Kick-off: palletizing robot arm with gripper, for bags

Our customer hires out bag-emptying lines to mortar and feed plants, a few months at a time. It needs a palletizing robot arm, complete with gripper, that takes full bags off a pallet and lays them on the emptying station. The units are moved often, set up in a hurry and knocked about. We plan for 200 a year.

The bags weigh 25 to 50 kg and are at least 650 mm long and 400 mm wide. They are porous, dusty and packed tight against each other. They are cut open right afterwards, so small holes in the skin do no harm. A dropped bag does, also when power or air fails. A bag must stay level on its way and be laid down in any heading.

- Payload at the tool face: 120 kg, gripper included. Hirers also mount their own tools, so the face is ISO 9409-1-100-6-M8.
- Tops of the bags: 0.25 to 1.8 m above the floor. Centres of the bags: 1.5 to 2.2 m from the robot's turning axis. Each bag is raised 200 mm before it swings away.
- Rate: 450 bags an hour, with a quarter turn between pallet and station. Stations may stand anywhere within 270° round the robot.
- The foot fits on a floor slab 1.2 m square. The whole weighs at most 1.6 t, for the hirer's forklift.
- Supply: 380 V three-phase, 8 kW, and air at 6 bar. Protection: IP54.
- A run into an end stop at full speed may spoil only small parts that can be changed on site.

We are machine builders. We can't grind gear teeth, and our lathe takes nothing of 300 mm or more across.

**Design reasoning**

**How high, how far**

I start at the worst bag: top layer, far row. Its top is at 1.8 m and it must rise 0.2 m. I allow 0.42 m from the bag's top to the tool face and 0.15 m from there to the wrist pivot, so the pivot must reach 2.57 m. With the robot straight on the floor the shoulder would be 0.675 m up and the wrist would need 1.9 m of rise. Two 1,200 mm arms, the forearm at most 20° above level, give 1.2 + 0.41 = 1.61 m. So the robot stands on a 700 mm pedestal, which puts the shoulder at 1.375 m.

The elbow stays at least 28° short of straight. The shoulder is 250 mm in front of the waist axis and the tool 180 mm in front of the wrist. With 1,100 mm arms, √(2,135² − 1,200²) + 430 = 2,196 mm, just short of the far row. With 1,200 mm arms it is 2,426 mm. At the lowest layer the same arms fold in to about 1.34 m, inside the near row.

**Keeping the bag level**

A bag needs three directions and a heading, so four driven axes are enough. A six-axis arm would carry two more drives only to hold the wrist still. A fifth motor at the wrist also loses. Payload and wrist weigh on the pivot with about 280 N m, and a 1 g stop with the load's centre 0.6 m below adds 120 × 9.81 × 0.6 = 706 N m. That is a heavy drive at the far end of the arm.

Two parallelograms do it without a motor. A rod runs from a fixed post on the turret to a lever at the elbow, and a second one from the lever to the wrist. Their cranks are 345 and 380 mm, set so that neither rod comes into line with its crank. The shortest effective lever is 380 × sin 16° = 105 mm, so I design the rods for 10 kN. The lower one is bowed: with the arm 40° back, the line between its pins is only 112 mm from the arm's axis, and a straight rod would cut into the arm. Each rod pivot has two tapered roller bearings on a 40 mm pin. Nothing adjusts the level. It rests on how exactly the bores are placed, within 0.1 to 0.2 mm.

**What each axis has to give**

*Shoulder.* The payload alone asks 120 × 9.81 × 2.33 = 2.7 kN m. With arms, drives and rods I estimate 7.9. The largest reducer I want here is rated 4.9, so the motor can't do it alone. A nitrogen spring pushes with 30 kN on a lever of 129 mm and takes 3.9. The worst angle is 28° above level, where 4.5 kN m is left. The 8% to spare rests on estimated weights, so it isn't shown yet: the sum must be done again with the masses of the finished castings. The motor gives 35 × 192.75 × 0.8 = 5.4 kN m, so the reducer is the limit.

*Elbow.* Payload and wrist ask 165 × 9.81 × 1.2 = 1.9 kN m, and the forearm about half a kN m more. The same motor gives 35 × 117 × 0.8 = 3.3. It sits at the elbow. Driven from the turret it would need another rod beside the levelling rods. The price is 73 kg of motor and reducer out there, some 0.85 kN m at the shoulder, which the gas spring makes bearable.

*Waist.* I estimate 2,100 kg m² at full reach. The 7.8 kN m peak gives 3.7 rad/s², so a quarter turn at 85°/s takes about 1.5 s. The reducer is hollow for the cables, and the motor stands beside it on a 28:104 gear pair. We can't grind the teeth, so I allow 0.32 mm of backlash. It lies ahead of the 35.6:1 reducer: 0.32 / 130 / 35.6 × 2,200 = 0.15 mm at the bag.

*Tool.* Bag and gripper have about 6 kg m², which needs well under 100 N m. The drive gives 410, which leaves room for hirers' own tools.

All four motors have brakes. The shoulder's holds 72 × 192.75 = 13.9 kN m.

**Holding a dusty, leaking bag**

Suction at the 0.1 bar that a porous skin might keep needs 0.1 m² for a 50 kg bag at 2 g, clogs with dust and lets go when power fails. Clamps or forks find no gap between tight bags. Holes are allowed, so I use hooks: two shafts with four each, bent about their shafts so that they follow their own points in. A sprung plate presses the bag first, with about 270 N. A 63 mm air cylinder turns each shaft. One hook may catch everything, so a regulator lowers the air to 3 bar; at 6 the 10 mm hook would be near yield. The valve stays where it is without power, and a non-return valve keeps the hooks shut if the air fails.

**Making 200 a year**

Base, turret, arms, wrist, lever and rods are sand castings in ductile iron. At this number patterns pay, and cores give closed hollow sections with bearing seats and cable ways in one piece. The lower arm is roughly a 150 × 230 mm box with walls from 11 mm. 7.9 kN m on some 570 cm³ is 14 MPa, so stiffness matters and not strength. Castings need 1.5° of draft and milled pads. The shoulder's motor adapter is 326 mm across, too large for our lathe, so its faces and pilots are milled. Pins and shafts are turned and ground. The pedestal is welded plate, and its four seats are milled in one plane afterwards. The gripper's frame is steel tube and plate with slotted aluminium rails. Motors, reducers, bearings, seals, gas spring, cylinders and valve are bought.

**Cables through a turning waist**

The harness lies in a slack loop in the base, rises through a fixed tube and is gripped at both ends of the part that twists. That free length is at least 0.98 m, so ±165° asks 168° a metre of cable made for 180. A conduit carries the lines along the arms. The gripper's air hose and lead are coiled, which keeps the tool to ±180°.

**Putting it together**

Turret, waist reducer and base are joined lying on their side, because their screws go in from below. Then come pedestal, shoulder reducer, lower arm, gas spring, forearm, wrist, rods and lever, and last the gripper. Grease goes in on the motor's side of each reducer and leaves by a plug on the output side. Two reamed holes across each driven joint take a gauge, so a hirer can find zero again after a motor change.

**Against the brief**

- 120 kg: not yet shown at the shoulder; if the castings come out too heavy, the gas spring must push harder. The elbow carries it with 2.4 of its 3.3 kN m. Our gripper and the heaviest bag weigh 52 + 50 = 102 kg. The tilting moment on the wrist reducer's bearings, some 0.7 kN m in a 1 g stop, is to be tested.
- Far row, 2.2 m: met, 2.43 m at the top layer with the bag raised. Near row, 1.5 m: met, 1.34 m at the lowest.
- Level, any heading: met by the linkage and ±180°. I estimate 0.15° of tilt in the worst pose, to be tested.
- Bag size: met. The hooks enter within 530 mm of length. The 700 mm plate overhangs the shortest bag by 25 mm at each end.
- 450 an hour: to be tested. Two swings of 1.5 s, two hook strokes of 0.5 s and about 3 s of lowering and lifting make 7 s of the 8 allowed.
- 270°: met, 330°.
- Foot: met, 1,080 × 1,020 mm on 1,200. Mass: about 1,300 kg by estimate, of 1,600, met. Moving by forklift: not shown. The base has four lifting eyes, but the pedestal has no fork pockets; these must be added, or a slung lift worked out.
- Tool face: met, with six M8 on a 100 mm circle, a 63 mm bore and an 8 mm dowel hole. Supply: 380 V and 6 bar met; the 8 kW draw is to be tested.
- IP54: joints, plugs and connector box are sealed; to be tested.
- No drop on power or air failure: provided for by valve, non-return and brakes; to be tested.
- End stops: not met at the waist. The buffers cushion only teaching speed. A full-speed run crushes a pad or bends the waist's stop bar, and both are screwed on. To be tested. But the bar bends only at 85 kN or more, 0.25 m from the axis, and most of those 21 kN m go through the shoulder's bearing, which is good for 11. Before release the waist's stop must be made to give way over a longer path, which the 330° can spare, so that this bearing holds with the gas spring's push on it too. The model doesn't have this yet: it still has the bar that bends only at 85 kN.

Some weak spots stay open. The hooks' open points reach the bag before they swing, and draw each hole out by some 27 mm as the gripper settles; the buyer must say whether that is still a small hole. The shoulder's bearing relies on the controller's ramps to stay within its tilting moment. A power failure has no ramps: the waist's brake gives 72 × 35.6 × 104 / 28 = 9.5 kN m. Most of that goes through the shoulder's bearing, and the gas spring's 30 kN, some 0.16 m to its side, add about 5. Together they can pass the 11, so the waist must get a weaker brake before release. The conduit's bow over the elbow may go tighter than three diameters with the arm far forward, so it must be made longer. Some edges of turret and wrist must be deburred by hand.

design.py (build123d, millimetres) builds the pieces and their assembly, and ends with product, the parts list, where each made piece names the folder of its shop programs. Its other words: bodies: what moves as one, the first standing still; joins: how the copies of a body hold; joints: a tree, each at 0 in the pose drawn; stops: copies that meet at the end of a range; loops: pins that close a linkage; couples: gears, screws, belts and cables; springs: their two ends; cables: drawn only; order: each copy with the way it comes from, and how far; show: about six seconds of the product at work; stands: false if it is held, hung or bolted down; mounted: what a wall, door or bench holds; carries: the load of its use; yearly: how many are made in a year; spec: the ratings, loads, sizes and flows of such a product; drives: what moves each axis; tools: tool points with their payload; unit: two parts of one bought reducer or screw; tolerances: datums, sizes and fits that matter, by piece. Part 1 of 5:

FILE: design.py
"""Four-axis palletizing robot of the 120 kg class on its pedestal, with a pneumatic hook gripper for bags."""
import math
from functools import cache
from typing import NamedTuple

from build123d import *


# ---------------------------------------------------------------- axes and pose
# Links are drawn flat: x along the link, z along its pivots, toward the side of the rods.
PEDESTAL_H = 700
SHOULDER_X, SHOULDER_Z = 250, 675
ARM_L, FOREARM_L = 1200, 1200
TOOL_X, TOOL_DROP = 180, 153
REAR_CRANK, REAR_CRANK_ANGLE = 345, 149
FRONT_CRANK, FRONT_CRANK_ANGLE = 380, 36
ARM_ANGLE, FOREARM_ANGLE, TOOL_ANGLE = 116.5, 6.5, 3

DRAFT = 1.5
PLAY = 0.04  # off the shaft, at slip fits
PILOT_PLAY = 0.04  # off the reducers' spigots, and half of it off the motors': the two stay within 0.03 of one axis
CAP_PLAY = 0.2
PRESS, LARGE_PRESS = 0.05, 0.08  # on the shaft, at press fits up to 50 across and above
BEARING_PRESS = 0.02  # k5
LEAD_IN, RING_LEAD_IN = (1, 1), (1.5, 2.6)  # across and along a bore; 30 degrees where an O-ring enters
EDGE_BREAK = 0.5  # on the cut edges that a hand meets
KEY_ROOM = 0.3  # over the back of a key
CORD, GROOVE_W, GROOVE_DEPTH = 3, 4, 2.3  # O-rings are squeezed 23%, in grooves filled to 77%
UP, DOWN = (0, 0, 1), (0, 0, -1)
NEAR, FAR = (0, -1, 0), (0, 1, 0)
ON_Z = (Align.CENTER, Align.CENTER, Align.MIN)

# Metric screws: pitch, clearance hole, head diameter, socket.
PITCH = {4: 0.7, 6: 1, 8: 1.25, 10: 1.5, 12: 1.75, 14: 1.5, 16: 2, 20: 2.5}  # M14 is the fine thread of the grease plugs
CLEAR = {4: 4.5, 6: 6.6, 8: 9, 10: 11, 12: 13.5, 16: 17.5, 20: 22}
TAP_DRILL = {4: 3.3, 6: 5, 8: 6.8, 10: 8.5, 12: 10.2, 14: 12.5, 16: 14, 20: 17.5}
HEAD = {4: 7, 6: 10, 8: 13, 10: 16, 12: 18, 16: 24, 20: 30}
SOCKET = {4: 3, 6: 5, 8: 6, 10: 8, 12: 10, 16: 14, 20: 17}
COUNTERSINK = 2.24  # ISO 10642, times the thread


def polar(radius, angle, centre=(0, 0)):
    return (centre[0] + radius * math.cos(math.radians(angle)), centre[1] + radius * math.sin(math.radians(angle)))


def ring(count, circle, start=0, centre=(0, 0)):
    """Points evenly spaced on a bolt circle."""
    return [polar(circle / 2, start + k * 360 / count, centre) for k in range(count)]


def four(x, y):
    return [(x, y), (-x, y), (-x, -y), (x, -y)]


def at_z(points, z):
    return [(x, y, z) for x, y in points]


def at_y(points, y):
    return [(x, y, z) for x, z in points]


def outline(corners):
    """A face through corners (x, y) or (x, y, radius)."""
    if sum(a[0] * b[1] - a[1] * b[0] for a, b in zip(corners, [*corners[1:], corners[0]])) < 0:
        corners = corners[::-1]
    points, ends, arcs = [Vector(c[0], c[1]) for c in corners], [], []
    for k, corner in enumerate(corners):
        p, radius = points[k], corner[2] if len(corner) > 2 else 0
        a, b = (points[k - 1] - p).normalized(), (points[(k + 1) % len(points)] - p).normalized()
        half = math.acos(a.dot(b)) / 2
        reach = radius / math.tan(half)
        ends.append((p + a * reach, p + b * reach))
        crown = p + (a + b).normalized() * (radius / math.sin(half) - radius)
        arcs.append([Edge.make_three_point_arc(ends[k][0], crown, ends[k][1])] if radius else [])
    return Face(Wire([e for k in range(len(points)) for e in (Edge.make_line(ends[k - 1][1], ends[k][0]), *arcs[k])]))


def between(xs, ys, radius):
    """A rounded rectangle between two x and two y."""
    return outline([(xs[i], ys[k], radius) for i, k in ((0, 0), (1, 0), (1, 1), (0, 1))])


def disc(radius, centre=(0, 0)):
    return Face(Wire.make_circle(radius, Plane((*centre, 0))))


def slab(face, low, high, edge=0, plane=Plane.XY):
    """The face drawn out from low to high, its two rims rounded."""
    with BuildPart() as part:
        extrude(Pos(0, 0, low) * face, high - low, dir=UP)
        if edge:
            rims = part.faces().filter_by(Plane.XY)
            fillet([e for f in rims for e in f.edges()], edge)
    return plane.location * part.part.solid()


def drafted(face, low, parting, high, edge=0, plane=Plane.XY):
    """The face drawn out to both sides of a mould's parting, with draft, its two rims rounded."""
    with BuildPart() as part:
        for height in (high - parting, low - parting):
            if height:
                half = Solid.extrude_taper(face, (0, 0, abs(height)), DRAFT)
                if edge:
                    half = half.fillet(edge, half.faces().sort_by(Axis.Z)[-1].edges())
                add(Pos(0, 0, parting) * (half if height > 0 else half.mirror(Plane.XY)))
    return plane.location * part.part.solid()


def turned(profile, centre=(0, 0), plane=Plane.XY):
    """A closed profile of (radius, z) or (radius, z, fillet), revolved about z."""
    return plane.location * Pos(*centre) * Solid.revolve(Plane.XZ.location * outline(profile), 360, Axis.Z)


def boss(radius, low, parting, high, centre=(0, 0), edge=0, plane=Plane.XY):
    """A round boss with draft to both sides of the parting."""
    lean = math.tan(math.radians(DRAFT))
    waist = [(radius, parting)] if low < parting < high else []
    return turned([(0, low), (radius - lean * (parting - low), low, edge * (low < parting)), *waist,
                   (radius - lean * (high - parting), high, edge * (high > parting)), (0, high)], centre, plane)


def faced_eye(radius, low, parting, high, centre):
    """A drafted boss whose two faces are milled, and their rims broken."""
    back, front = (radius - math.tan(math.radians(DRAFT)) * abs(z - parting) for z in (low, high))
    return turned([(0, low), (back - EDGE_BREAK, low), (back, low + EDGE_BREAK), (radius, parting), (front, high - EDGE_BREAK), (front - EDGE_BREAK, high),
                   (0, high)], centre)


def cut_plate(face, thickness):
    """A plate whose cut edges are broken on both sides."""
    with BuildPart() as part:
        extrude(face, thickness, dir=UP)
        chamfer([e for f in part.faces().filter_by(Plane.XY) for e in f.edges()], EDGE_BREAK)
    return part.part


class Holes(NamedTuple):
    """Holes from the mouths `at` along `way`. kind: plain, ream, tap (blind; depth is the thread's) or tap through."""
    at: list
    way: tuple
    d: float
    depth: float
    kind: str = "plain"
    counterbore: tuple = ()
    countersink: float = 0

    @property
    def drilled(self):
        return self.depth + 3 * PITCH[self.d] if self.kind == "tap" else self.depth

    def cutters(self):
        r, steps = self.d / 2, []
        if self.counterbore:
            steps = [(self.counterbore[0] / 2, 0), (self.counterbore[0] / 2, self.counterbore[1]), (r, self.counterbore[1])]
        elif self.countersink:
            steps = [(self.countersink / 2, 0), (r, self.countersink / 2 - r)]
        foot = [(TAP_DRILL[self.d] / 2, self.depth), (TAP_DRILL[self.d] / 2, self.drilled)] if self.kind == "tap" else []
        tool = turned([(0, 0), *(steps or [(r, 0)]), (r, self.depth), *foot, (0, self.drilled)])
        return [Plane(p, z_dir=self.way).location * tool for p in self.at]

    def seats(self, grip=0):
        """Where screws stand that go into these holes through a grip."""
        return [Plane(Vector(p) - Vector(self.way) * grip, z_dir=-Vector(self.way)).location for p in self.at]


class Bore(NamedTuple):
    """A stepped bore from `at` along `way`: steps of (diameter, depth from the mouth), with a lead-in."""
    at: tuple
    way: tuple
    steps: list
    lead_in: tuple = LEAD_IN

    def cutters(self):
        profile, top = [(0, 0), (self.steps[0][0] / 2 + self.lead_in[0], 0)], self.lead_in[1]
        for d, depth in self.steps:
            profile, top = profile + [(d / 2, top), (d / 2, depth)], depth
        return [Plane(self.at, z_dir=self.way).location * turned([*profile, (0, top)])]

    def far_mouth(self):
        """The broken edge where a through bore comes out."""
        d, depth = self.steps[-1]
        return Bore(tuple(Vector(self.at) + Vector(self.way) * depth), tuple(-Vector(self.way)), [(d, depth)], (EDGE_BREAK, EDGE_BREAK))


class Groove(NamedTuple):
    """A face groove for an O-ring."""
    at: tuple
    way: tuple
    bore: float
    width: float = GROOVE_W
    depth: float = GROOVE_DEPTH

    def cutters(self):
        r = self.bore / 2
        return [Plane(self.at, z_dir=self.way).location * turned([(r, 0), (r + self.width, 0), (r + self.width, self.depth), (r, self.depth)])]


def cuts(*features):
    return [tool for feature in features for tool in feature.cutters()]


REAR_PIVOT = polar(REAR_CRANK, REAR_CRANK_ANGLE)
FRONT_PIVOT = polar(FRONT_CRANK, FRONT_CRANK_ANGLE)
SHOULDER = (SHOULDER_X, SHOULDER_Z)
ELBOW = polar(ARM_L, ARM_ANGLE, SHOULDER)
WRIST = polar(FOREARM_L, FOREARM_ANGLE, ELBOW)
POST = polar(REAR_CRANK, REAR_CRANK_ANGLE, SHOULDER)


# ---------------------------------------------------------------- sizes of the bought drives and of the pivots
class Motor(NamedTuple):
    flange: float
    flange_t: float
    spigot: float
    circle: float
    screw: int
    shaft: float
    shaft_l: float
    key: tuple  # width, and height of its back above the axis
    body_l: float
    brake: tuple  # diameter, length
    cap: tuple  # diameter, length
    rotor_d: float
    o_ring: float


class Reducer(NamedTuple):
    """Cycloidal reducer; z runs from the output face (0) back to the input side (-length)."""
    flange: float
    spigot: float
    tail: float
    output: float
    length: float
    nose: float  # from the output face to the case
    flange_at: float
    flange_t: float
    case_screws: tuple  # count, circle, thread
    output_screws: tuple  # places, thread
    input_d: float
    gallery: float  # the recess in the output face, which gathers the grease
    face_ring: float  # the O-ring round it


MAIN_MOTOR = Motor(180, 20, 114.3, 200, 12, 35, 79, (10, 20.5), 165, (132, 60), (104, 40), 106, 124)  # 180 servo flange
# The wrist motor's brake and encoder are slim, so that the forearm has room to stop after the overrun sensor has tripped
WRIST_MOTOR = Motor(130, 14, 110, 145, 8, 22, 57, (6, 13.5), 185, (105, 45), (85, 40), 66, 116)  # 130 servo flange
MOTOR_SPIGOT_L, MOTOR_SHOULDER, MOTOR_THREAD, SHAFT_THREAD = 4, 7, 18, 22
DRAW_BOLT_GRIP = 17  # from the end of a motor's shaft to the bolt's seat in the input gear
# The reducers' screws are of class 12.9, tightened to 319 (M16), 129 (M12), 37 (M8) and 15 N m (M6), on degreased faces.
# The shoulder's output has three groups of six. At 103 kN each they hold 24 kN m, and 16 if the face were greasy; a brake stop asks 14.7.
SHOULDER_CIRCLE, SHOULDER_SCREW_STEP = 174, 18
SHOULDER_SCREWS = [p for k in range(6) for p in ring(3, SHOULDER_CIRCLE, 45 + k * SHOULDER_SCREW_STEP)]
LOCATING_D, LOCATING_H, LOCATING_FOOT = 16, 13, 12  # DIN 6321
# A diamond pin clocks the arm on the carrier. Its head is relieved along the radius, so that the pilot alone centres the arm
DOWEL_ANGLE = 30
DOWEL_AT = polar(SHOULDER_CIRCLE / 2, DOWEL_ANGLE)
SHOULDER_RIM_RING = 200  # the screws lie dry between two O-rings, and have sealant under their heads
SHOULDER_RV = Reducer(325, 284, 250, 220, 137, 17, 92, 20, (24, 305, 12), (SHOULDER_SCREWS, 16), 54, 124, 135)
ELBOW_RV = Reducer(295, 253, 240, 220, 131, 10, 23, 22, (24, 275, 12), (ring(12, 170, 15), 16), 54, 124, 135)
WRIST_RV = Reducer(159, 118, 106, 100, 65, 6, 19, 18, (12, 140, 6), (ring(12, 80, 15), 8), 38, 40, 50)
THROUGH_GRIP = 76  # of the M16 screws that pass through a reducer's carrier
SPIGOT_RING_AT, GALLERY_DEPTH, WAIST_GALLERY, WAIST_CARRIER_RING = 5, 4, 230, 238
WAIST_CASE_RING = 405  # in the flange's face, so that the short spigot centres the turret with its whole height
# Grease is pumped in on the motor's side of each reducer, and the old leaves by a plug on its output side
PLUG_D, PLUG_L, GREASE_WAY, OUTLET_R = 14, 10, 10, 55

WAIST_SEAT_Z, WAIST_TOP_Z = 240, 333
WAIST_CARRIER_D, WAIST_CASE_D, WAIST_FLANGE_D, WAIST_HOLLOW_D = 340, 400, 470, 138
WAIST_FLANGE_Z, TURRET_Z = 290, 325
WAIST_CARRIER_SCREWS = ring(12, 270, 15)
WAIST_CASE_SCREWS = ring(18, 436, 5)
MODULE, PINION_TEETH, GEAR_TEETH = 2.5, 28, 104
WAIST_MOTOR_ANGLE, WAIST_MOTOR_Z = 135, 430
WAIST_MOTOR_AT = polar(MODULE * (PINION_TEETH + GEAR_TEETH) / 2, WAIST_MOTOR_ANGLE)
WAIST_RV_RATIO, SHOULDER_RATIO, ELBOW_RATIO, WRIST_RATIO = 35.6, 192.75, 117, 81
TUBE_D, TUBE_BORE = 90, 80
LINER_BORE, LINER_PLAY, LINER_COLLAR_T, LINER_FOOT = 72, 0.5, 3, 8  # the plastic liner stands out of both ends of the tube
GEAR_BEARING, TUBE_SEAL = (110, 140, 16), (TUBE_D, 110, 12)  # 61822
BEARING_FLOAT = 1.5  # over its outer ring: the reducer alone locates the centre gear along the axis


class Pivot(NamedTuple):
    """Two tapered roller bearings on a pin, under a screwed cap."""
    bearing: tuple  # bore, outside, width
    seal: tuple
    spacer: float
    nut: tuple  # outside, thickness, pitch
    cage: tuple  # the largest diameter that may touch a cone's small end, and the room that its cage needs there
    cap_d: float
    cap_circle: float

    @property
    def stack(self):
        return 2 * self.bearing[2] + self.spacer

    @property
    def spigot(self):
        """The cap's spigot with its shim, which is peeled to set the preload."""
        return self.cage[1] + self.nut[1]

    @property
    def width(self):
        return self.spigot + self.stack + self.cage[1] + self.seal[2]

    def bore(self, at, way):
        return Bore(at, way, [(self.bearing[1], self.spigot + self.stack), (self.seal[1], self.width)])

    def screws(self, at, way):
        face = Plane(at, x_dir=(1, 0, 0), z_dir=way)
        return Holes([tuple(face.from_local_coords(p)) for p in ring(6, self.cap_circle, 30)], way, 6, 12, "tap")


CAP_T, SHIM_T = 7, 1
ROD_PIVOT = Pivot((40, 68, 19), (48, 62, 8), 10, (58, 10, 1.5), (46, 4), 104, 85)  # 32008, KM8
HUB_PIVOT = Pivot((70, 110, 25), (80, 100, 10), 6, (92, 12, 2), (78, 5), 146, 127)  # 32014, KM14
WRIST_SEAL, SEAL_SHOULDER, WRIST_SEAT_D, STUB_SEAT_D = (52, ROD_PIVOT.bearing[1], 8), 2, 42, 84
PIVOT_GAP, PIN_SEAT_L, EYE_R = 4, 44, 54
KEEPER_D, KEEPER_BORE, KEEPER_T, KEEPER_SEAT_D = 58, 14, 6, 62  # a screw and a washer behind each rod pin draw its collar onto the eye
ROD_FAR, ROD_NEAR = 148, 194  # the rods' shanks, from the robot's middle plane
PIN_EYE_L = ROD_NEAR - ROD_FAR + 2
EAR_FACE = ROD_NEAR - ROD_PIVOT.width - PIVOT_GAP
LEVER_FACE = ROD_NEAR + PIVOT_GAP + ROD_PIVOT.width

# The balancer's push and the waist's peak torque tilt the shoulder's bearing together: the controller's ramps keep them under its 11 kN m.
FORK_FAR, FORK_NEAR, FORK_GAP = 95, 195, 4
BALANCER_EYE_HALF = (FORK_NEAR - FORK_FAR) / 2 - FORK_GAP
BALANCER_ON_ARM, BALANCER_ON_TURRET = (31, -130), (-275, 520)
BALANCER_STROKE, BALANCER_PUSHED_IN = 150, 18
BALANCER_PIN_D, BALANCER_PIN_L = 25, 158
# Two flats on the pin's head lie in a pocket of its cover, so the pin stands still in the casting and only the balancer's bushes slide on it.
# They are greased through the pin, from a nipple in its head, and the old grease leaves under the lips of two seals
PIN_HEAD_D, PIN_HEAD_T, PIN_FLATS, PIN_OUTLET_AT, EYE_GROOVE_W, EYE_SEAL = 40, 4, 30, 75, 30, (BALANCER_PIN_D, 35, 7)
COVER_D, COVER_T, COVER_CIRCLE, COVER_BORE = 88, 7, 62, 14
COVER_POCKET, COVER_POCKET_R = (PIN_HEAD_D + 2, PIN_FLATS + CAP_PLAY, PIN_HEAD_T + 0.3), 5
# The buffers' screws are sunk in their steel backs. They cushion a run at teaching speed; at working speed the controller's monitored limits
# stop the arm short of them. A drive that is stalled on one, or a crash, crushes the pad onto its lug, and the pad is then renewed.
BUFFER_L, BUFFER_W, BUFFER_T, BUFFER_BACK, BUFFER_PITCH = 52, 32, 20, 4, 24
CLAMP_PITCH, CLAMP_H, CLAMP_FOOT, CABLE_HOLE_D = 76, 36, 8, 54
OUTLET_BEND_R, OUTLET_L = 46, 56  # of the elbow in which the conduit begins
CONDUIT_D, SMALL_CONDUIT_D = 44, 34  # before and after the elbow motor's cables branch off
GLAND_D, GLAND_T, GLAND_PITCH = 104, 14, 132
# The lines of the harness: diameter, and place in the two glands of the waist
HARNESS = {"waist power": (16, 14, -16), "waist encoder": (8, 10, 20), "shoulder power": (16, 18, 2), "shoulder encoder": (8, 20, 15),
           "elbow power": (16, -3, 15), "elbow encoder": (8, -22, 12), "wrist power": (11, -15, -12), "wrist encoder": (8, -16, 1),
           "tool": (7, -4, -1), "air": (10, 0, -12), "overrun": (5, 6, -1)}
CONDUIT_LINES_AT = (-8, 3)  # the middle of those that go on in the conduit
SLACK_R, SLACK_Z = 80, 50  # of the harness's loop in the base


def motor_seat(motor, at, way, depth=MOTOR_SPIGOT_L + 2, x_dir=(1, 0, 0)):
    """Pilot, O-ring groove and the four tapped holes of a servo flange; these are blind, as grease lies behind them."""
    face = Plane(at, x_dir=x_dir, z_dir=way)
    holes = Holes([tuple(face.from_local_coords(p)) for p in ring(4, motor.circle, 45)], way, motor.screw, MOTOR_THREAD, "tap")
    return Bore(at, way, [(motor.spigot, depth)]), Groove(at, way, motor.o_ring), holes


def rim_face(radius, angle, z, centre=(0, 0), plane=Plane.XY):
    """A face that looks outward from a rim."""
    return Plane(plane.location * Plane((*polar(radius, angle, centre), z), x_dir=UP, z_dir=(*polar(1, angle), 0)).location)


def port(face, depth, d=GREASE_WAY):
    """The blind thread of a taper plug, and the narrower grease way behind it"""
    mouth = [tuple(face.origin)], tuple(-face.z_dir)
    return [Holes(*mouth, PLUG_D, PLUG_L + 3, "tap"), Holes(*mouth, d, depth)]


def zero_hole(face):
    """At an axis's zero two of these stand side by side across its joint, and a gauge with two pins drops into them"""
    return Holes([tuple(face.origin)], tuple(-face.z_dir), 6, 11, "ream")


def pair(plane, pitch, thread=6, depth=15):
    """Two tapped holes along the x of a face, for a buffer or a conduit clamp."""
    return Holes([tuple(plane.from_local_coords((s * pitch / 2, 0))) for s in (-1, 1)], tuple(-plane.z_dir), thread, depth, "tap")


def clamping(points, way, depth):
    """Small holes by which a casting is screwed to the machine's table."""
    return Holes(points, way, CLEAR[6], depth)


def stop_face(centre, angle, offset, radius, z, side, plane=Plane.XY):
    """A face that lies along the ray at `angle`, `offset` beside it, and looks round toward `side`."""
    along, across = Vector(*polar(1, angle)), Vector(*polar(1, angle + 90))
    return Plane(plane.location * Plane(Vector(*centre, z) + along * radius + across * offset, x_dir=along, z_dir=across * side).location)


def stop_lug(face, thickness, root, low, high):
    """The block behind a buffer's face: from `root` inside the buffer to its outer end, and from low to high across it."""
    return slab(outline([(-root, 0), (-root, -thickness * 1.6), (BUFFER_L / 2 + 2, -thickness, 8), (BUFFER_L / 2 + 2, 0)]), low, high,
                plane=Plane(face.origin, x_dir=face.x_dir, z_dir=face.x_dir.cross(face.z_dir)))


# ---------------------------------------------------------------- base
FOOT_HALF, FOOT_CORNER, FOOT_PAD, FOOT_TOP, PAD_FROM = 335, 110, 6, 36, 120
FOOT_PAD_PLAN = [(333, PAD_FROM, 5), (333, 224, 25), (224, 333, 25), (PAD_FROM, 333, 5), (PAD_FROM, 240, 5), (240, PAD_FROM, 5)]
CONE_R, NECK_R, NECK_Z, BASE_TOP, BASE_WALL, BASE_DECK = 265, 200, 170, 245, 15, 205
BOX_BACK, BOX_TOP, BOX_WALL = -475, 205, 12
BOX_PLAN = [(-150, 125), (-335, 125, 20), (-390, 165, 20), (BOX_BACK, 165, 12), (BOX_BACK, -165, 12), (-390, -165, 20), (-335, -125, 20), (-150, -125)]
BOX_ROOM = [(-100, 108), (-340, 108, 20), (-395, 148, 10), (BOX_BACK + 20, 148, 8), (BOX_BACK + 20, -148, 8), (-395, -148, 10), (-340, -108, 20), (-100, -108)]
BLISTER_HALF, BLISTER_Y, BLISTER_TOP = 115, 330, 172
WINDOW_W, WINDOW_H, WINDOW_Z = 240, 122, 105
REBATE_W, REBATE_DEPTH, FOAM_T = 11, 4.2, 6  # the foam round the window is squeezed 30%
PLATE_W, PLATE_H, PLATE_T = 296, 174, 4
PLATE_SCREWS = [*four(139, 79), (0, 79), (0, -79)]
WAIST_STOP_X, WAIST_STOP_HALF, WAIST_STOP_Z = -257, 16, 256
FOOT_SCREWS = four(195, 298) + four(300, 168)
LIFTING_EYES = four(268, 222)
BULKHEAD = Plane((-225, 18, 100), x_dir=FAR, z_dir=(-1, 0, 0))  # it shuts the connector box off from the base's hollow
LOCATING_PINS = [(145, 290), (-145, -290)]
BASE_OUTLET, BASE_OUTLET_R = rim_face(NECK_R + 1, 90, 222), 105
EARTH_AT = (-400, 84, 52)  # on a boss behind the window

BASE_BORE = Bore((0, 0, BASE_TOP), DOWN, [(WAIST_CARRIER_D, BASE_TOP - WAIST_SEAT_Z)])
BASE_TUBE_BORE = Bore((0, 0, WAIST_SEAT_Z), DOWN, [(TUBE_D, WAIST_SEAT_Z - BASE_DECK)])
BASE_CARRIER_HOLES = Holes(at_z(WAIST_CARRIER_SCREWS, BASE_DECK), UP, CLEAR[16], WAIST_SEAT_Z - BASE_DECK, counterbore=(28, 1))
BASE_FOOT_HOLES = Holes(at_z(FOOT_SCREWS, FOOT_TOP), DOWN, CLEAR[20], FOOT_TOP, counterbore=(42, 1))
BASE_EYE_HOLES = Holes(at_z(LIFTING_EYES, FOOT_TOP), DOWN, 16, FOOT_TOP, "tap through", counterbore=(42, 1))
BASE_PLATE_HOLES = Holes([(BOX_BACK, y, WINDOW_Z + z) for y, z in PLATE_SCREWS], (1, 0, 0), 6, 12, "tap")
BASE_GLAND_HOLES = pair(BULKHEAD, GLAND_PITCH)._replace(depth=BOX_WALL, kind="tap through")
BASE_PIN_HOLES = Holes(at_z(LOCATING_PINS, 0), UP, LOCATING_D, LOCATING_H + 5, "ream")
BASE_GREASE = [*port(BASE_OUTLET, NECK_R + 6 - BASE_OUTLET_R), Holes([(0, BASE_OUTLET_R, WAIST_SEAT_Z)], DOWN, GREASE_WAY, 20)]
BASE_ZERO = zero_hole(rim_face(NECK_R + 1, 60, 222))
BASE_EARTH_HOLE = Holes([EARTH_AT], (1, 0, 0), 4, 8, "tap")
WAIST_STOPS = [Plane((WAIST_STOP_X, s * WAIST_STOP_HALF, WAIST_STOP_Z), x_dir=(1, 0, 0), z_dir=(0, s, 0)) for s in (1, -1)]
WAIST_STOP_HOLES = Holes(pair(WAIST_STOPS[0], BUFFER_PITCH).at, NEAR, 6, 2 * WAIST_STOP_HALF, "tap through")


@cache
def base_body():
    h, c = FOOT_HALF, FOOT_HALF - FOOT_CORNER
    foot = outline([(x, y, 25) for x, y in ((h, c), (c, h), (-c, h), (-h, c), (-h, -c), (-c, -h), (c, -h), (h, -c))])
    with BuildPart() as part:
        add(drafted(foot, FOOT_PAD, FOOT_PAD, FOOT_TOP, 4))
        with PolarLocations(0, 4):
            add(drafted(outline(FOOT_PAD_PLAN), 0, FOOT_PAD, FOOT_PAD))
        add(turned([(0, FOOT_TOP - 1), (CONE_R + 12, FOOT_TOP - 1), (CONE_R + 12, FOOT_TOP), (CONE_R, FOOT_TOP, 15), (NECK_R + 2, NECK_Z, 30),
                    (NECK_R, BASE_TOP), (0, BASE_TOP)]))
        add(drafted(outline([(x, y, *(r or [12])) for x, y, *r in BOX_PLAN]), FOOT_PAD, FOOT_PAD, BOX_TOP, 8))
        add(slab(outline([(y, z, 6) for y, z in four(PLATE_W / 2 + 2, PLATE_H / 2 + 2)]), 0, 15,
                 plane=Plane((BOX_BACK, 0, WINDOW_Z), x_dir=(0, 1, 0), z_dir=(1, 0, 0))))
        add(drafted(outline([(x, y, 14) for x, y in ((BLISTER_HALF, 100), (BLISTER_HALF, BLISTER_Y), (-BLISTER_HALF, BLISTER_Y), (-BLISTER_HALF, 100))]),
                    FOOT_TOP - 2, FOOT_TOP - 2, BLISTER_TOP, 6))
        # cross rib and nose of the waist stop, on a block that ties them to the neck
        add(slab(outline([(-345, BOX_TOP - 2), (-285, BOX_TOP - 2), (-285, 252, 6), (-328, 252, 10)]), -108, 108, 4, Plane.XZ))
        add(slab(outline([(-290, BOX_TOP - 2), (-230, BOX_TOP - 2), (-230, WAIST_STOP_Z + 16, 4), (-290, WAIST_STOP_Z + 16, 6)]),
                 -WAIST_STOP_HALF, WAIST_STOP_HALF, plane=Plane.XZ))
        add(drafted(between((-290, -180), (-50, 50), 8), BOX_TOP - 2, BOX_TOP - 2, 236, 4))
    return part.part


def window(grow):
    return outline([(y, z, 8 + grow) for y, z in four(WINDOW_W / 2 + grow, WINDOW_H / 2 + grow)])


@cache
def base_room():
    """The hollow under the deck, with the connector box and the side blister"""
    wall, back = BULKHEAD.origin.X, Plane((BOX_BACK, 0, WINDOW_Z), x_dir=FAR, z_dir=(1, 0, 0))
    box = slab(outline([(x, y, *(r or [12])) for x, y, *r in BOX_ROOM]), FOOT_PAD + BOX_WALL, BOX_TOP - BOX_WALL, 6)
    with BuildPart() as part:
        add(turned([(0, 0), (CONE_R - BASE_WALL - 2, 0), (CONE_R - BASE_WALL - 2, FOOT_TOP - 2, 10), (NECK_R - BASE_WALL, NECK_Z - 4, 20),
                    (NECK_R - BASE_WALL, BASE_DECK, 12), (0, BASE_DECK)]))
        add(slab(between((-CONE_R, wall + BOX_WALL), (-140, 140), 0), FOOT_PAD, BOX_TOP), mode=Mode.SUBTRACT)
        add(box - slab(between((wall, wall + BOX_WALL), (-140, 140), 0), 0, BOX_TOP))
        add(slab(disc(TUBE_BORE / 2), -BOX_WALL, 0, plane=BULKHEAD))
        x, y, z = EARTH_AT
        add(slab(between((x, x + 22), (y - 12, y + 12), 5), 0, z + 12), mode=Mode.SUBTRACT)
        w, far = BLISTER_HALF - BASE_WALL, BLISTER_Y - BASE_WALL
        add(slab(outline([(w, 60, 10), (w, far, 10), (-w, far, 10), (-w, 60, 10)]), FOOT_PAD + BASE_WALL, BLISTER_TOP - BOX_WALL, 6))
        add([slab(window(0), 0, 40, plane=back), slab(window(REBATE_W), 0, REBATE_DEPTH, plane=back)])
    return part.part


def make_base():
    with BuildPart() as part:
        add(base_body())
        add(base_room(), mode=Mode.SUBTRACT)
        add(cuts(BASE_BORE, BASE_TUBE_BORE, BASE_CARRIER_HOLES, BASE_FOOT_HOLES, BASE_EYE_HOLES, BASE_PLATE_HOLES, BASE_GLAND_HOLES, BASE_EARTH_HOLE,
                 WAIST_STOP_HOLES, BASE_PIN_HOLES, BASE_ZERO, *BASE_GREASE), mode=Mode.SUBTRACT)
    return part.part


# ---------------------------------------------------------------- turret; its mould parts on the middle plane, and draws to both sides
TABLE_R, TABLE_TOP, DECK_TOP = 239, 410, 403  # the table's top falls from the parting with the draft
TABLE_PROFILE = [(0, TURRET_Z), (228, TURRET_Z), (228, 343, 4), (234, 349, 4), (234, 381, 3), (TABLE_R, 387, 3), (TABLE_R, TABLE_TOP + 1), (0, TABLE_TOP + 1)]
GEAR_ROOM_R, REGISTER_CORE_R, GEAR_BEARING_Z, CABLE_BOSS_R = 142, 196, 386, 84
TABLE_CELLS, TABLE_CELL, TABLE_CELL_Z = 12, ((155, 187), (-32, 32), 8), (338, 382)  # cored from below between radial ribs
CHEEK_NEAR, CHEEK_T, POST_FAR = 240, 32, 57
CHEEK_PARTING, POST_PARTING = CHEEK_NEAR - CHEEK_T + 6, (POST_FAR + FORK_FAR) / 2  # where the cores between the cheeks end
CHEEK = [(110, 368, 8), (106, 415, 60), (20, 535, 220), (-110, 622, 190), (-262, 634, 14), (-284, 585, 50), (-352, 525, 45), (-296, 458, 60), (-268, 368, 55)]
INNER_CHEEK = [(-20, 380), (-34, 640, 200), (POST[0] + 20, POST[1], 10), (POST[0] - 50, POST[1] + 10, 10), (-175, 760, 260), (-198, 640, 10),
               (-240, 640, 14), (-268, 585, 40), (-345, 525, 45), (-290, 455, 60), (-262, 380, 8)]
POST_RIBS = [[(-102, 650), (-82, 650), (POST[0] - 12, POST[1] - 30), (POST[0] - 34, POST[1] - 25)], [(-146, 650), (-126, 650), (-100, 764), (-119, 764)],
             [(-188, 650), (-168, 650), (-148, 738), (-112, 804), (-128, 812), (-166, 742)]]
LEDGE_X, LEDGE_Z = (-236, -70), (634, 656)
DECK = [(-262, -CHEEK_NEAR + 6, 12), (100, -CHEEK_NEAR + 6, 12), (150, -150, 12), (-200, -POST_FAR - 6, 12), (-262, -POST_FAR - 6, 12)]
DISC_R, DISC_NEAR, DISC_FAR = 190, 30, -60
DISC_WEB = [(56, 395), (215, 395), (215, TURRET_Z + 8), (262, TURRET_Z + 8, 8), (306, 400, 30), (325, 482, 90), (372, 542), (250, 600), (76, 640),
            (74, WAIST_MOTOR_Z - 2, 16), (56, WAIST_MOTOR_Z - 2)]
WEB_POCKET = [(140, 436, 14), (240, 436, 14), (240, 472, 14), (140, 490, 14)]
BUTTRESS_X, BUTTRESS = (84, 118), [(40, 400), (190, 400), (190, 412), (110, 440, 80), (56, 540), (40, 540)]  # behind the web's heel: y, z
WEB_RIB = (174, 190)
GUSSET = [(175, 398), (215, 398), (215, TURRET_Z + 12), (256, TURRET_Z + 12, 6), (302, 402, 20), (314, 462, 6)]
# Haunches behind the buffers' lugs
HAUNCHES = [[(270, 400), (302, 396), (364, 478, 60), (432, 508, 6), (440, 526, 6), (386, 562), (290, 510)],
            [(*polar(r, a, SHOULDER), 6) for r, a in ((244, 124), (248, 129), (182, 155), (170, 127))]]
NOSE_RIB = [(225, TURRET_Z + 4), (278, TURRET_Z + 4), (312, 392, 8), (300, 410), (225, 400)]
NOSE_PAD, NOSE_HALF = [(205, TURRET_Z - 5), (275, TURRET_Z - 5), (277, 360, 6), (205, 360)], 76
STOP_BAR_X, STOP_BAR_SCREWS, TONGUE_HALF, TONGUE_H, SHOULDER_STOP_R = 254, (-60, -36, 36, 60), 22, 12, 222
TONGUE_SLOT = between((233, 330), (-TONGUE_HALF, TONGUE_HALF), 8)
SHOULDER_OUTPUT, SHOULDER_MOTOR_FACE = 47, -124
SHOULDER_FLANGE = SHOULDER_OUTPUT - SHOULDER_RV.flange_at
SHOULDER_STOPS = [stop_face(SHOULDER, -33, -5, SHOULDER_STOP_R, 12, 1, Plane.XZ), stop_face(SHOULDER, 116.5, BUFFER_T, SHOULDER_STOP_R, 12, -1, Plane.XZ)]
TURRET_CLAMP = Plane((-115, -CHEEK_NEAR, 440), x_dir=UP, z_dir=NEAR)
TURRET_GLAND = Plane((0, 0, WAIST_MOTOR_Z), x_dir=FAR, z_dir=UP)


def on_table(x, y):
    """The mouth of a port, level with the high side of its rim."""
    return x, y, round(TABLE_TOP - (abs(y) - 10) * math.tan(math.radians(DRAFT)), 1)


TURRET_REGISTER = Bore((0, 0, TURRET_Z), UP, [(WAIST_CASE_D, WAIST_TOP_Z + 1 - TURRET_Z)])
TURRET_BEARING = Bore((0, 0, GEAR_BEARING_Z), UP, [(GEAR_BEARING[1], GEAR_BEARING[2] + BEARING_FLOAT), (GEAR_BEARING[1] - 10, GEAR_BEARING[2] + 4),
                                                  (TUBE_SEAL[1], GEAR_BEARING[2] + 4 + TUBE_SEAL[2]), (TUBE_D + 4, WAIST_MOTOR_Z - GEAR_BEARING_Z)])
TURRET_CASE_HOLES = Holes(at_z(WAIST_CASE_SCREWS, TURRET_Z), UP, 12, 24, "tap")
TURRET_BAR_HOLES = Holes([(STOP_BAR_X, y, TURRET_Z) for y in STOP_BAR_SCREWS], UP, 12, 24, "tap")
TURRET_MOTOR = motor_seat(MAIN_MOTOR, (*WAIST_MOTOR_AT, WAIST_MOTOR_Z), DOWN, x_dir=(*polar(1, WAIST_MOTOR_ANGLE), 0))
TURRET_SHOULDER_BORE = Bore((SHOULDER_X, -DISC_FAR, SHOULDER_Z), NEAR, [(SHOULDER_RV.flange + 3, SHOULDER_FLANGE - DISC_FAR)])
TURRET_SHOULDER_PILOT = Bore((SHOULDER_X, -SHOULDER_FLANGE, SHOULDER_Z), NEAR, [(SHOULDER_RV.spigot, 16)])
TURRET_SHOULDER_HOLES = Holes(at_y(ring(*SHOULDER_RV.case_screws[:2], 7.5, SHOULDER), -SHOULDER_FLANGE), NEAR, 12, 24, "tap")
TURRET_POST_BORE = Bore((POST[0], -EAR_FACE, POST[1]), FAR, [(ROD_PIVOT.bearing[0], EAR_FACE - POST_FAR)])
TURRET_KEEPER_SEAT = Bore((POST[0], -POST_FAR, POST[1]), NEAR, [(KEEPER_SEAT_D, EAR_FACE - POST_FAR - PIN_EYE_L)])
TURRET_PIN_HOLE = Holes(at_y([BALANCER_ON_TURRET], -POST_FAR), NEAR, BALANCER_PIN_D, BALANCER_PIN_L + 1, "ream")
TURRET_COVER_HOLES = Holes(at_y(ring(3, COVER_CIRCLE, 90, BALANCER_ON_TURRET), -POST_FAR), NEAR, 6, 13, "tap")
TURRET_GREASE = Holes([on_table(70, -108)], DOWN, 8, TABLE_TOP - GEAR_BEARING_Z, "tap through")
TURRET_VENT = port(Plane(on_table(36, 124)), TABLE_TOP - GEAR_BEARING_Z + 2, CLEAR[6])
# Three spare holes for a cable bracket, square to the table's top, are shut by screws.
TURRET_SPARES = Holes([(x, -140, TABLE_TOP - 140 * math.tan(math.radians(DRAFT))) for x in range(52, 121, 34)], (0, *polar(1, DRAFT - 90)), 8, 15, "tap")
TURRET_ZEROS = [zero_hole(rim_face(234, 60, 365)), zero_hole(rim_face(DISC_R, 160, 0, SHOULDER, Plane.XZ))]  # waist straight ahead; arm upright
TURRET_CLAMPING = [clamping([(-215, -150, DECK_TOP)], DOWN, 36), clamping(at_y([(-190, 564), (-152, 564), (30, 452)], -CHEEK_NEAR), FAR, CHEEK_T + 3),
                   clamping([(-190, -FORK_FAR, 564), (220, -DISC_NEAR, 456)], FAR, 42)]
TURRET_PAIRS = [*(pair(face, BUFFER_PITCH) for face in SHOULDER_STOPS), pair(TURRET_CLAMP, CLAMP_PITCH), pair(TURRET_GLAND, GLAND_PITCH),
                pair(Plane((-288, -CHEEK_NEAR, 512), x_dir=UP, z_dir=NEAR), 32, depth=12)]


@cache
def turret_body():
    side = Plane.XZ
    with BuildPart() as part:
        add(turned(TABLE_PROFILE))
        add(drafted(between((-300, 300), (300, TABLE_TOP), 0), -250, 0, 250, plane=side), mode=Mode.INTERSECT)
        fillet([e for e in part.edges() if e.bounding_box().min.Z > DECK_TOP and e.geom_type != GeomType.LINE], 4)
        add(slab(outline(DECK), 372, DECK_TOP, 4))
        add(turned([(0, 400), (CABLE_BOSS_R + 10, 400), (CABLE_BOSS_R, WAIST_MOTOR_Z, 5), (0, WAIST_MOTOR_Z)]))
        add(turned([(0, 360), (70, 360), (116, 394, 10), (116, WAIST_MOTOR_Z), (0, WAIST_MOTOR_Z)], WAIST_MOTOR_AT))
        # the two cheeks that carry the balancer; the inner one rises to the post of the levelling rod
        add(drafted(outline(CHEEK), CHEEK_NEAR - CHEEK_T, CHEEK_PARTING, CHEEK_NEAR, 5, side))
        add(boss(42, FORK_NEAR, CHEEK_PARTING, CHEEK_PARTING, BALANCER_ON_TURRET, 3, side))
        add(drafted(outline(INNER_CHEEK), POST_FAR, POST_PARTING, FORK_FAR, 5, side))
        add(boss(EYE_R, POST_FAR, POST_PARTING, EAR_FACE, POST, 3, side))
        for rib in POST_RIBS:
            add(drafted(outline([(*p, 6) for p in rib]), FORK_FAR - 8, FORK_FAR - 8, FORK_FAR + 11, 4, side))
        add(drafted(between(LEDGE_X, LEDGE_Z, 5), POST_FAR - 12, POST_PARTING, FORK_FAR + 12, 3, side))
        # the shoulder's disc on its web, which stands on the ribbed ring round the gear chamber
        add(boss(DISC_R, DISC_FAR, 0, DISC_NEAR, SHOULDER, 6, side))
        add(drafted(outline(DISC_WEB), DISC_FAR + 14, 0, DISC_NEAR - 7, 0, side))
        add(drafted(outline(WEB_POCKET), DISC_FAR, DISC_FAR, -12, 6, side), mode=Mode.SUBTRACT)
        add(slab(outline(BUTTRESS), *BUTTRESS_X, plane=Plane.YZ) & drafted(between(BUTTRESS_X, (380, 560), 0), -200, 0, 0, plane=side))
        add(drafted(between(WEB_RIB, (395, 510), 5), 0, 0, DISC_NEAR + 2, 4, side))
        add(drafted(outline(GUSSET), 0, 0, 72, 0, side))
        add(drafted(outline(NOSE_RIB), -49, 0, 49, 0, side))
        add(drafted(outline(NOSE_PAD), -NOSE_HALF, 0, NOSE_HALF, 0, side) - slab(disc(400), 0, TURRET_Z))
        for face, (low, high) in zip(SHOULDER_STOPS, ((-24, 17), (-17, 24))):
            add(stop_lug(face, 34, 50, low, high))
        for haunch in HAUNCHES:
            add(drafted(outline(haunch), 3 - DISC_NEAR, 0, DISC_NEAR - 3, 0, side))
        add(drafted(outline([polar(r, a, SHOULDER) for r, a in ((170, 47), (198, 49), (198, 57), (170, 59))]), -10, 0, DISC_NEAR - 8, 0, side))  # lug on the rim
    return part.part


@cache
def turret_room():
    """Gear chamber, pinion well, the shoulder's bore, the pocket in the nose, and the cable hole"""
    with BuildPart() as part:
        add(turned([(0, TURRET_Z), (REGISTER_CORE_R, TURRET_Z), (REGISTER_CORE_R, 339, 3), (GEAR_ROOM_R + 1, 341, 5), (GEAR_ROOM_R, GEAR_BEARING_Z, 8),
                    (0, GEAR_BEARING_Z)]))
        with PolarLocations(0, TABLE_CELLS, 180 / TABLE_CELLS):
            add(drafted(between(*TABLE_CELL), TABLE_CELL_Z[0], *TABLE_CELL_Z, 5))
        add(slab(disc(44, WAIST_MOTOR_AT), 336, WAIST_MOTOR_Z))
        add(slab(disc(SHOULDER_RV.spigot / 2 + 2, SHOULDER), SHOULDER_FLANGE + 16, DISC_NEAR, plane=Plane.XZ))
        add(slab(disc(CABLE_HOLE_D / 2), -CHEEK_T, 0, plane=TURRET_CLAMP))
        add(slab(between((TABLE_R + 1, 340), (TURRET_Z - 10, 414), 8), 2 - TONGUE_HALF, TONGUE_HALF - 2, plane=Plane.XZ))
    return part.part


def make_turret():
    with BuildPart() as part:
        add(turret_body())
        add([turret_room(), slab(TONGUE_SLOT, TURRET_Z, TURRET_Z + TONGUE_H + 1)], mode=Mode.SUBTRACT)
        add(cuts(TURRET_REGISTER, TURRET_BEARING, TURRET_SHOULDER_BORE, TURRET_POST_BORE, *TURRET_MOTOR[:2]), mode=Mode.SUBTRACT)
        add(cuts(TURRET_SHOULDER_PILOT, TURRET_CASE_HOLES, TURRET_BAR_HOLES, TURRET_MOTOR[2], TURRET_PIN_HOLE, TURRET_COVER_HOLES, TURRET_GREASE,
                 *TURRET_PAIRS, *TURRET_VENT, *TURRET_ZEROS), mode=Mode.SUBTRACT)
        add(cuts(TURRET_SHOULDER_HOLES, TURRET_KEEPER_SEAT, TURRET_SPARES, *TURRET_CLAMPING), mode=Mode.SUBTRACT)
    return part.part


# ---------------------------------------------------------------- lower arm
ARM_PARTING, ARM_WALL, ARM_EDGE = 125, 11, 9
ARM_FAR, ARM_NEAR = (35, 90), (230, 185)  # at the shoulder and at the elbow
ARM_TAPER = (205, 1060)
ARM_PLATE_R, ARM_HUB_FACE, ARM_STUB_R = 178, 135, 64
ARM_SIDE = [(-62, -85, 110), (-22, -222, 80), (185, -163, 300), (880, -130, 2000), (1305, -128, 20), (1372, 0, 140), (1280, 160, 150), (1130, 140, 120),
            (1052, 100, 30),
            (1005, 124, 40), (560, 88, 2500), (215, 86, 200), (30, 62, 110)]
ARM_ROOM = [(130, -150, 14), (185, -148, 100), (880, -116, 2000), (1040, -115, 25), (1040, 84, 20), (1000, 108, 20), (560, 74, 1200), (505, 72, 100),
            (304, 11, 112), (200, 72, 14)]
ARM_FORK = [(-200, -166), (-5, -166, 20), (35, -186, 30), (86, -160, 40), (172, 135), (172, 260), (-200, 260)]
TROUGH_R, TROUGH_DEPTH, TROUGH_Y, TROUGH_X = 135, 20, -24, (265, 1000)
EAR_WINDOW = [(100, -84, 6), (14, -44, 8), (40, 6, 40), (84, 20, 8), (104, -20, 70)]
EAR_RECESS = [(128, -100, 8), (104, 44, 20), (30, 26, 50), (-4, -46, 10)]
# The hollow that the curved rod enters. It clears the rod's eye and shank until the rear buffer's pad is squeezed to under a third
ROD_SCOOP = [(225, 200, 8), (225, 96, 8), (287, 21, 100), (530, 94, 8), (530, 200, 8)]
ARM_CORE_HOLES, ARM_CORE_D = (330, 620, 910), 70
ARM_SLOT = (92, 140, 62, 20)
ARM_LOBE = [(30, 150), (26, 206, 8), (-8, 212, 8), (-24, 190, 40), (-90, 148)]  # on the rim of the shoulder's plate
ELBOW_OUTPUT = 95
ARM_CLAMPS = [Plane((x, TROUGH_Y + 14, z), x_dir=FAR, z_dir=UP) for x, z in ((290, 226), (982, 195))]

ARM_SHOULDER_BORE = Bore((0, 0, ARM_FAR[0]), UP, [(SHOULDER_RV.output, SHOULDER_OUTPUT - ARM_FAR[0])])
ARM_SHOULDER_HOLES = Holes(at_z(SHOULDER_SCREWS, SHOULDER_OUTPUT), UP, 16, 28, "tap")
ARM_DOWEL_HOLE = Holes(at_z([DOWEL_AT], SHOULDER_OUTPUT), UP, LOCATING_FOOT, LOCATING_FOOT + 3, "ream")
ARM_ELBOW_BORE = Bore((ARM_L, 0, ARM_FAR[1]), UP, [(ELBOW_RV.output, ELBOW_OUTPUT - ARM_FAR[1])])
STUB_HEAD_D, STUB_HEAD_T, STUB_TOP = 94, 10, LEVER_FACE - HUB_PIVOT.width - 6
ARM_STUB_BORE = Bore((ARM_L, 0, ELBOW_OUTPUT), UP, [(STUB_HEAD_D + 1, STUB_HEAD_T + 1), (STUB_SEAT_D, STUB_TOP - ELBOW_OUTPUT)])
ARM_ELBOW_HOLES = Holes(at_z([(ARM_L + x, y) for x, y in ELBOW_RV.output_screws[0]], ARM_HUB_FACE), DOWN, CLEAR[16], ARM_HUB_FACE - ELBOW_OUTPUT,
                        counterbore=(28, 2))
ARM_COVER_SEAT = Bore((*BALANCER_ON_ARM, ARM_NEAR[0]), DOWN, [(COVER_D + 1, COVER_T)])
ARM_PIN_HOLE = Holes(at_z([BALANCER_ON_ARM], ARM_NEAR[0] - COVER_T), DOWN, BALANCER_PIN_D, BALANCER_PIN_L + 1, "ream")
ARM_COVER_HOLES = Holes(at_z(ring(3, COVER_CIRCLE, 90, BALANCER_ON_ARM), ARM_NEAR[0] - COVER_T), DOWN, 6, 13, "tap")
ARM_CLAMPING = [clamping([tuple(face.origin) for face in ARM_CLAMPS], DOWN, 40),
                clamping([(face.origin.X, face.origin.Y, ARM_FAR[0]) for face in ARM_CLAMPS], UP, 85)]

ARM_PAIRS = [pair(face, CLAMP_PITCH) for face in ARM_CLAMPS]
ARM_CLIP_HOLE = Holes([(742, 78, 202)], DOWN, 6, ARM_WALL + 1, "tap through")  # for a user's cable clip
ARM_OUTLETS = [rim_face(ARM_PLATE_R - 0.5, 150, 70), rim_face(148, 90, 113, (ARM_L, 0))]
ARM_GREASE = [*port(ARM_OUTLETS[0], 122.5), Holes([(*polar(OUTLET_R, 150), SHOULDER_OUTPUT)], UP, GREASE_WAY, 30),
              *port(ARM_OUTLETS[1], 93), Holes([(ARM_L, OUTLET_R, ELBOW_OUTPUT)], UP, GREASE_WAY, 25)]
ARM_ZEROS = [zero_hole(rim_face(ARM_PLATE_R - 0.5, 70, 60)), zero_hole(rim_face(148.5, 45, 113, (ARM_L, 0)))]  # arm upright; forearm square to it
LUG_BACKINGS = [((120, 265), (-165, -30), 80), ((965, 1050), (-55, 38), 115)]  # x, y and top of the solid metal behind the stop lugs


def arm_width(inset):
    """The arm seen from its front: wide at the shoulder, narrow at the elbow."""
    (x0, x1), (f0, f1), (n0, n1) = ARM_TAPER, ARM_FAR, ARM_NEAR
    corners = [(-300, f0 + inset), (x0, f0 + inset, 300), (x1, f1 + inset, 100), (1500, f1 + inset), (1500, n1 - inset), (x1, n1 - inset, 300),
               (x0, n0 - inset, 300), (-300, n0 - inset)]
    return slab(outline(corners), -300, 300, plane=Plane.XZ)


def arm_trough(grow):
    """The shallow trough along the arm's near side, in which the conduit lies."""
    slope = (ARM_NEAR[1] - ARM_NEAR[0]) / (ARM_TAPER[1] - ARM_TAPER[0])
    start = (TROUGH_X[0], TROUGH_Y, ARM_NEAR[0] + slope * (TROUGH_X[0] - ARM_TAPER[0]) + TROUGH_R - TROUGH_DEPTH)
    r, length = TROUGH_R + grow, TROUGH_X[1] - TROUGH_X[0]
    capsule = [(0, -r - 60), (r * 0.5, -r - 60), (r, -30, r), (r, length + 20, r), (r * 0.5, length + r + 20), (0, length + r + 20)]
    return turned(capsule, plane=Plane(start, x_dir=FAR, z_dir=(1, 0, slope)))


@cache
def lower_arm_body():
    """The arm as it leaves the sand, without its cores."""
    with BuildPart() as part:
        add(drafted(outline(ARM_SIDE), 0, ARM_PARTING, 240))
        add(arm_width(0), mode=Mode.INTERSECT)
        flanks = [f for f in part.faces() if abs(f.normal_at().Z) > 0.9]
        walls = [f for f in part.faces() if f not in flanks]
        fillet([e for f in flanks if f.center().Z > ARM_PARTING for e in f.edges() if any(e in w.edges() for w in walls)], ARM_EDGE)
        add(arm_trough(0), mode=Mode.SUBTRACT)
        add(boss(ARM_PLATE_R, ARM_FAR[0], FORK_FAR, FORK_FAR))
        add(drafted(outline(ARM_LOBE), ARM_FAR[0] + 10, FORK_FAR, FORK_FAR))
        # the elbow's hub lies low behind a rim, with the boss of the lever's shaft in its middle
        recess = outline([(1088, 260, 30), (1088, -107, 40), (1480, -107, 30), (1480, 260, 30)])
        add(drafted(recess, ARM_HUB_FACE, 250, 250, 8), mode=Mode.SUBTRACT)
        add(boss(ARM_STUB_R, ARM_PARTING, ARM_PARTING, STUB_TOP, (ARM_L, 0), 3))
        add(drafted(outline(EAR_RECESS), ARM_NEAR[0] - 8, 240, 240, 4), mode=Mode.SUBTRACT)
        for face in ARM_CLAMPS:
            pad = outline([(face.origin.X + x, face.origin.Y + y, 10) for x, y in four(30, 52)])
            add(drafted(pad, face.origin.Z - 28, face.origin.Z - 28, face.origin.Z))
        # lugs that meet the buffers of shoulder and elbow
        shoulder_lug = [(*polar(r, a), 6) for r, a in ((200, -31.5), (246, -32.3), (246, -14), (200, -14))]
        add(drafted(outline(shoulder_lug), -5, 50, 50))
        elbow_lug = [(ARM_L - 160, -14, 6), (ARM_L - 216, -37, 6), (ARM_L - 216, 20, 6), (ARM_L - 160, 20, 6)]
        add(drafted(outline(elbow_lug), 56, 98, 98))
    return part.part


@cache
def lower_arm_room():
    """The hollow in the arm, with the holes that its core leaves."""
    with BuildPart() as part:
        add(slab(outline(ARM_ROOM), 0, 240))
        add(arm_width(ARM_WALL), mode=Mode.INTERSECT)
        add(arm_trough(ARM_WALL), mode=Mode.SUBTRACT)
        for face in ARM_CLAMPS:
            add(slab(outline([(face.origin.X + x, face.origin.Y + y, 10) for x, y in four(24, 52)]), face.origin.Z - 34, 250), mode=Mode.SUBTRACT)
        for xs, ys, top in LUG_BACKINGS:
            add(slab(between(xs, ys, 20), 0, top, 8), mode=Mode.SUBTRACT)
        for x in ARM_CORE_HOLES:
            add(slab(disc(ARM_CORE_D / 2, (x, TROUGH_Y)), 20, 230 if x == ARM_CORE_HOLES[1] else ARM_PARTING))
    return part.part


@cache
def lower_arm_fork():
    """The gap in which the balancer swings, with the ear's window and the slot in the nose."""
    x, z, length, width = ARM_SLOT
    with BuildPart() as part:
        add(slab(outline(ARM_FORK), FORK_FAR, FORK_NEAR))
        add(slab(outline(EAR_WINDOW), FORK_NEAR - 1, ARM_NEAR[0]))
        add(slab(outline([(x + a, z + b, width / 2 - 1) for a, b in four(length / 2, width / 2)]), 135, 215, plane=Plane.XZ))
    return part.part


def lower_arm_scoop():
    return slab(outline(ROD_SCOOP), 20, ROD_NEAR + CAP_T + 5, 6)


def make_lower_arm():
    with BuildPart() as part:
        add(lower_arm_body())
        for core in (lower_arm_room(), lower_arm_fork(), lower_arm_scoop()):
            add(core, mode=Mode.SUBTRACT)
        add(cuts(ARM_SHOULDER_BORE, ARM_ELBOW_BORE, ARM_COVER_SEAT), mode=Mode.SUBTRACT)
        add(cuts(ARM_SHOULDER_HOLES, ARM_STUB_BORE, ARM_ELBOW_HOLES, ARM_PIN_HOLE, ARM_COVER_HOLES, *ARM_PAIRS, *ARM_CLAMPING), mode=Mode.SUBTRACT)
        add(cuts(*ARM_GREASE, *ARM_ZEROS, ARM_DOWEL_HOLE, ARM_CLIP_HOLE), mode=Mode.SUBTRACT)
    return part.part


# ---------------------------------------------------------------- forearm
FOREARM_HALF, FOREARM_WALL, FOREARM_HUB_R, FOREARM_END_R = 50, 9, 163, 60
FOREARM_SIDE = [(0, 161, 20), (480, 148, 5000), (860, 108, 5000), (FOREARM_L, 59, 12), (FOREARM_L, -59, 12), (1020, -22, 520), (330, -54, 800), (40, -152, 20)]
FOREARM_ROOM = [(105, 148, 10), (480, 138, 4000), (860, 98, 4000), (1120, 60, 14), (1120, -32, 14), (1020, -12, 400), (330, -44, 700), (135, -109, 10)]
FOREARM_WINDOWS = [(400, 50, 56), (590, 48, 48), (950, 38, 34)]  # core holes in the far side: x, y, radius
ELBOW_FLOOR, ELBOW_MOTOR_FACE, ELBOW_POCKET_D = -41, -72, 247
STOP_BLOCK_X, STOP_BLOCK_Y, STOP_BLOCK_TOP = (160, 216), (-30, 46), 83
NAME_PAD = ((235, 352), (8, 74))
# One lug on the arm meets both buffers: the block's at 24 degrees between the arms, the tail's at 155.
ELBOW_STOP_R, ELBOW_STOP_Z, TAIL_ANGLE = sum(STOP_BLOCK_X) / 2, STOP_BLOCK_TOP - BUFFER_W / 2, 205
ELBOW_STOPS = [stop_face((0, 0), 0, STOP_BLOCK_Y[0], ELBOW_STOP_R, ELBOW_STOP_Z, -1),
               stop_face((0, 0), TAIL_ANGLE, -20 - BUFFER_T, ELBOW_STOP_R, ELBOW_STOP_Z, 1)]
TAIL, TAIL_BLOCK = [(100, -40, 6), (216, -40, 6), (216, -80, 12), (90, -125, 6)], ((156, 216), (-78, -40))  # along and across its angle
OVERRUN_FACE, OVERRUN_PITCH = Plane((FOREARM_L - 106, 0, -FOREARM_HALF), x_dir=(1, 0, 0), z_dir=DOWN), 24
FOREARM_CLAMPS = [Plane((x, y, -FOREARM_HALF), x_dir=(*polar(1, a), 0), z_dir=DOWN) for x, y, a in ((255, 40, 35), (730, 30, 90))]

FOREARM_PILOT = Bore((0, 0, FOREARM_HALF), DOWN, [(ELBOW_RV.spigot, 14)], RING_LEAD_IN)
FOREARM_CASE_HOLES = Holes(at_z(ring(*ELBOW_RV.case_screws[:2], 7.5), FOREARM_HALF), DOWN, 12, 22, "tap")
FOREARM_MOTOR = motor_seat(MAIN_MOTOR, (0, 0, ELBOW_MOTOR_FACE), UP, ELBOW_FLOOR - ELBOW_MOTOR_FACE)
FOREARM_SHAFT_BORE = Bore((FOREARM_L, 0, FOREARM_HALF), DOWN, [(WRIST_SEAT_D, 2 * FOREARM_HALF)])
FOREARM_GREASE = Holes(at_z([(0, 108)], ELBOW_MOTOR_FACE), UP, 8, ELBOW_FLOOR - ELBOW_MOTOR_FACE, "tap through")
FOREARM_CLAMPING = [clamping(at_z([(188, 12), (1100, 25)], z), way, 50) for z, way in ((STOP_BLOCK_TOP, DOWN), (-FOREARM_HALF, UP))]
FOREARM_PAIRS = [*(pair(face, BUFFER_PITCH) for face in ELBOW_STOPS), pair(OVERRUN_FACE, OVERRUN_PITCH)._replace(depth=FOREARM_WALL, kind="tap through"),
                 *(pair(face, CLAMP_PITCH)._replace(depth=FOREARM_WALL + 5, kind="tap through") for face in FOREARM_CLAMPS)]
FOREARM_ZERO = zero_hole(rim_face(FOREARM_HUB_R - 0.2, 135, 10))


@cache
def forearm_body():
    h = FOREARM_HALF
    with BuildPart() as part:
        add(drafted(outline(FOREARM_SIDE), -h, 0, h, 7))
        add(boss(FOREARM_HUB_R, -h, 0, h, edge=4))
        add(boss(FOREARM_END_R, -h, 0, h, (FOREARM_L, 0), 4))
        add(turned([(0, -h + 1), (146, -h + 1), (134, ELBOW_MOTOR_FACE, 5), (0, ELBOW_MOTOR_FACE)]))
        add(slab(between(STOP_BLOCK_X, STOP_BLOCK_Y, 4), h - 2, STOP_BLOCK_TOP))
        add(drafted(between((STOP_BLOCK_X[0] + 11, STOP_BLOCK_X[1] - 11), (STOP_BLOCK_Y[0] + 22, STOP_BLOCK_Y[1] - 10), 5), STOP_BLOCK_TOP - 10, 87, 87, 2),
            mode=Mode.SUBTRACT)
        add(slab(between(*NAME_PAD, 5), h - 2, h + 2))
        add(Rot(0, 0, TAIL_ANGLE) * drafted(outline(TAIL), 0, 0, h - 2))
        add(Rot(0, 0, TAIL_ANGLE) * slab(between(*TAIL_BLOCK, 4), 10, STOP_BLOCK_TOP))
    return part.part


@cache
def forearm_room():
    """The hollow in the beam, with the core holes in its far side"""
    inner = FOREARM_HALF - FOREARM_WALL
    with BuildPart() as part:
        add(slab(outline(FOREARM_ROOM), -inner, inner, 6))
        add(slab(disc(FOREARM_HUB_R - 7), -inner, inner), mode=Mode.SUBTRACT)
        for face in FOREARM_CLAMPS:
            add(slab(between((-50, 50), (-14, 14), 8), -FOREARM_WALL - 5, 0, plane=face), mode=Mode.SUBTRACT)
        for x, y, radius in FOREARM_WINDOWS:
            add(slab(disc(radius, (x, y)), -FOREARM_HALF, 0))
    return part.part
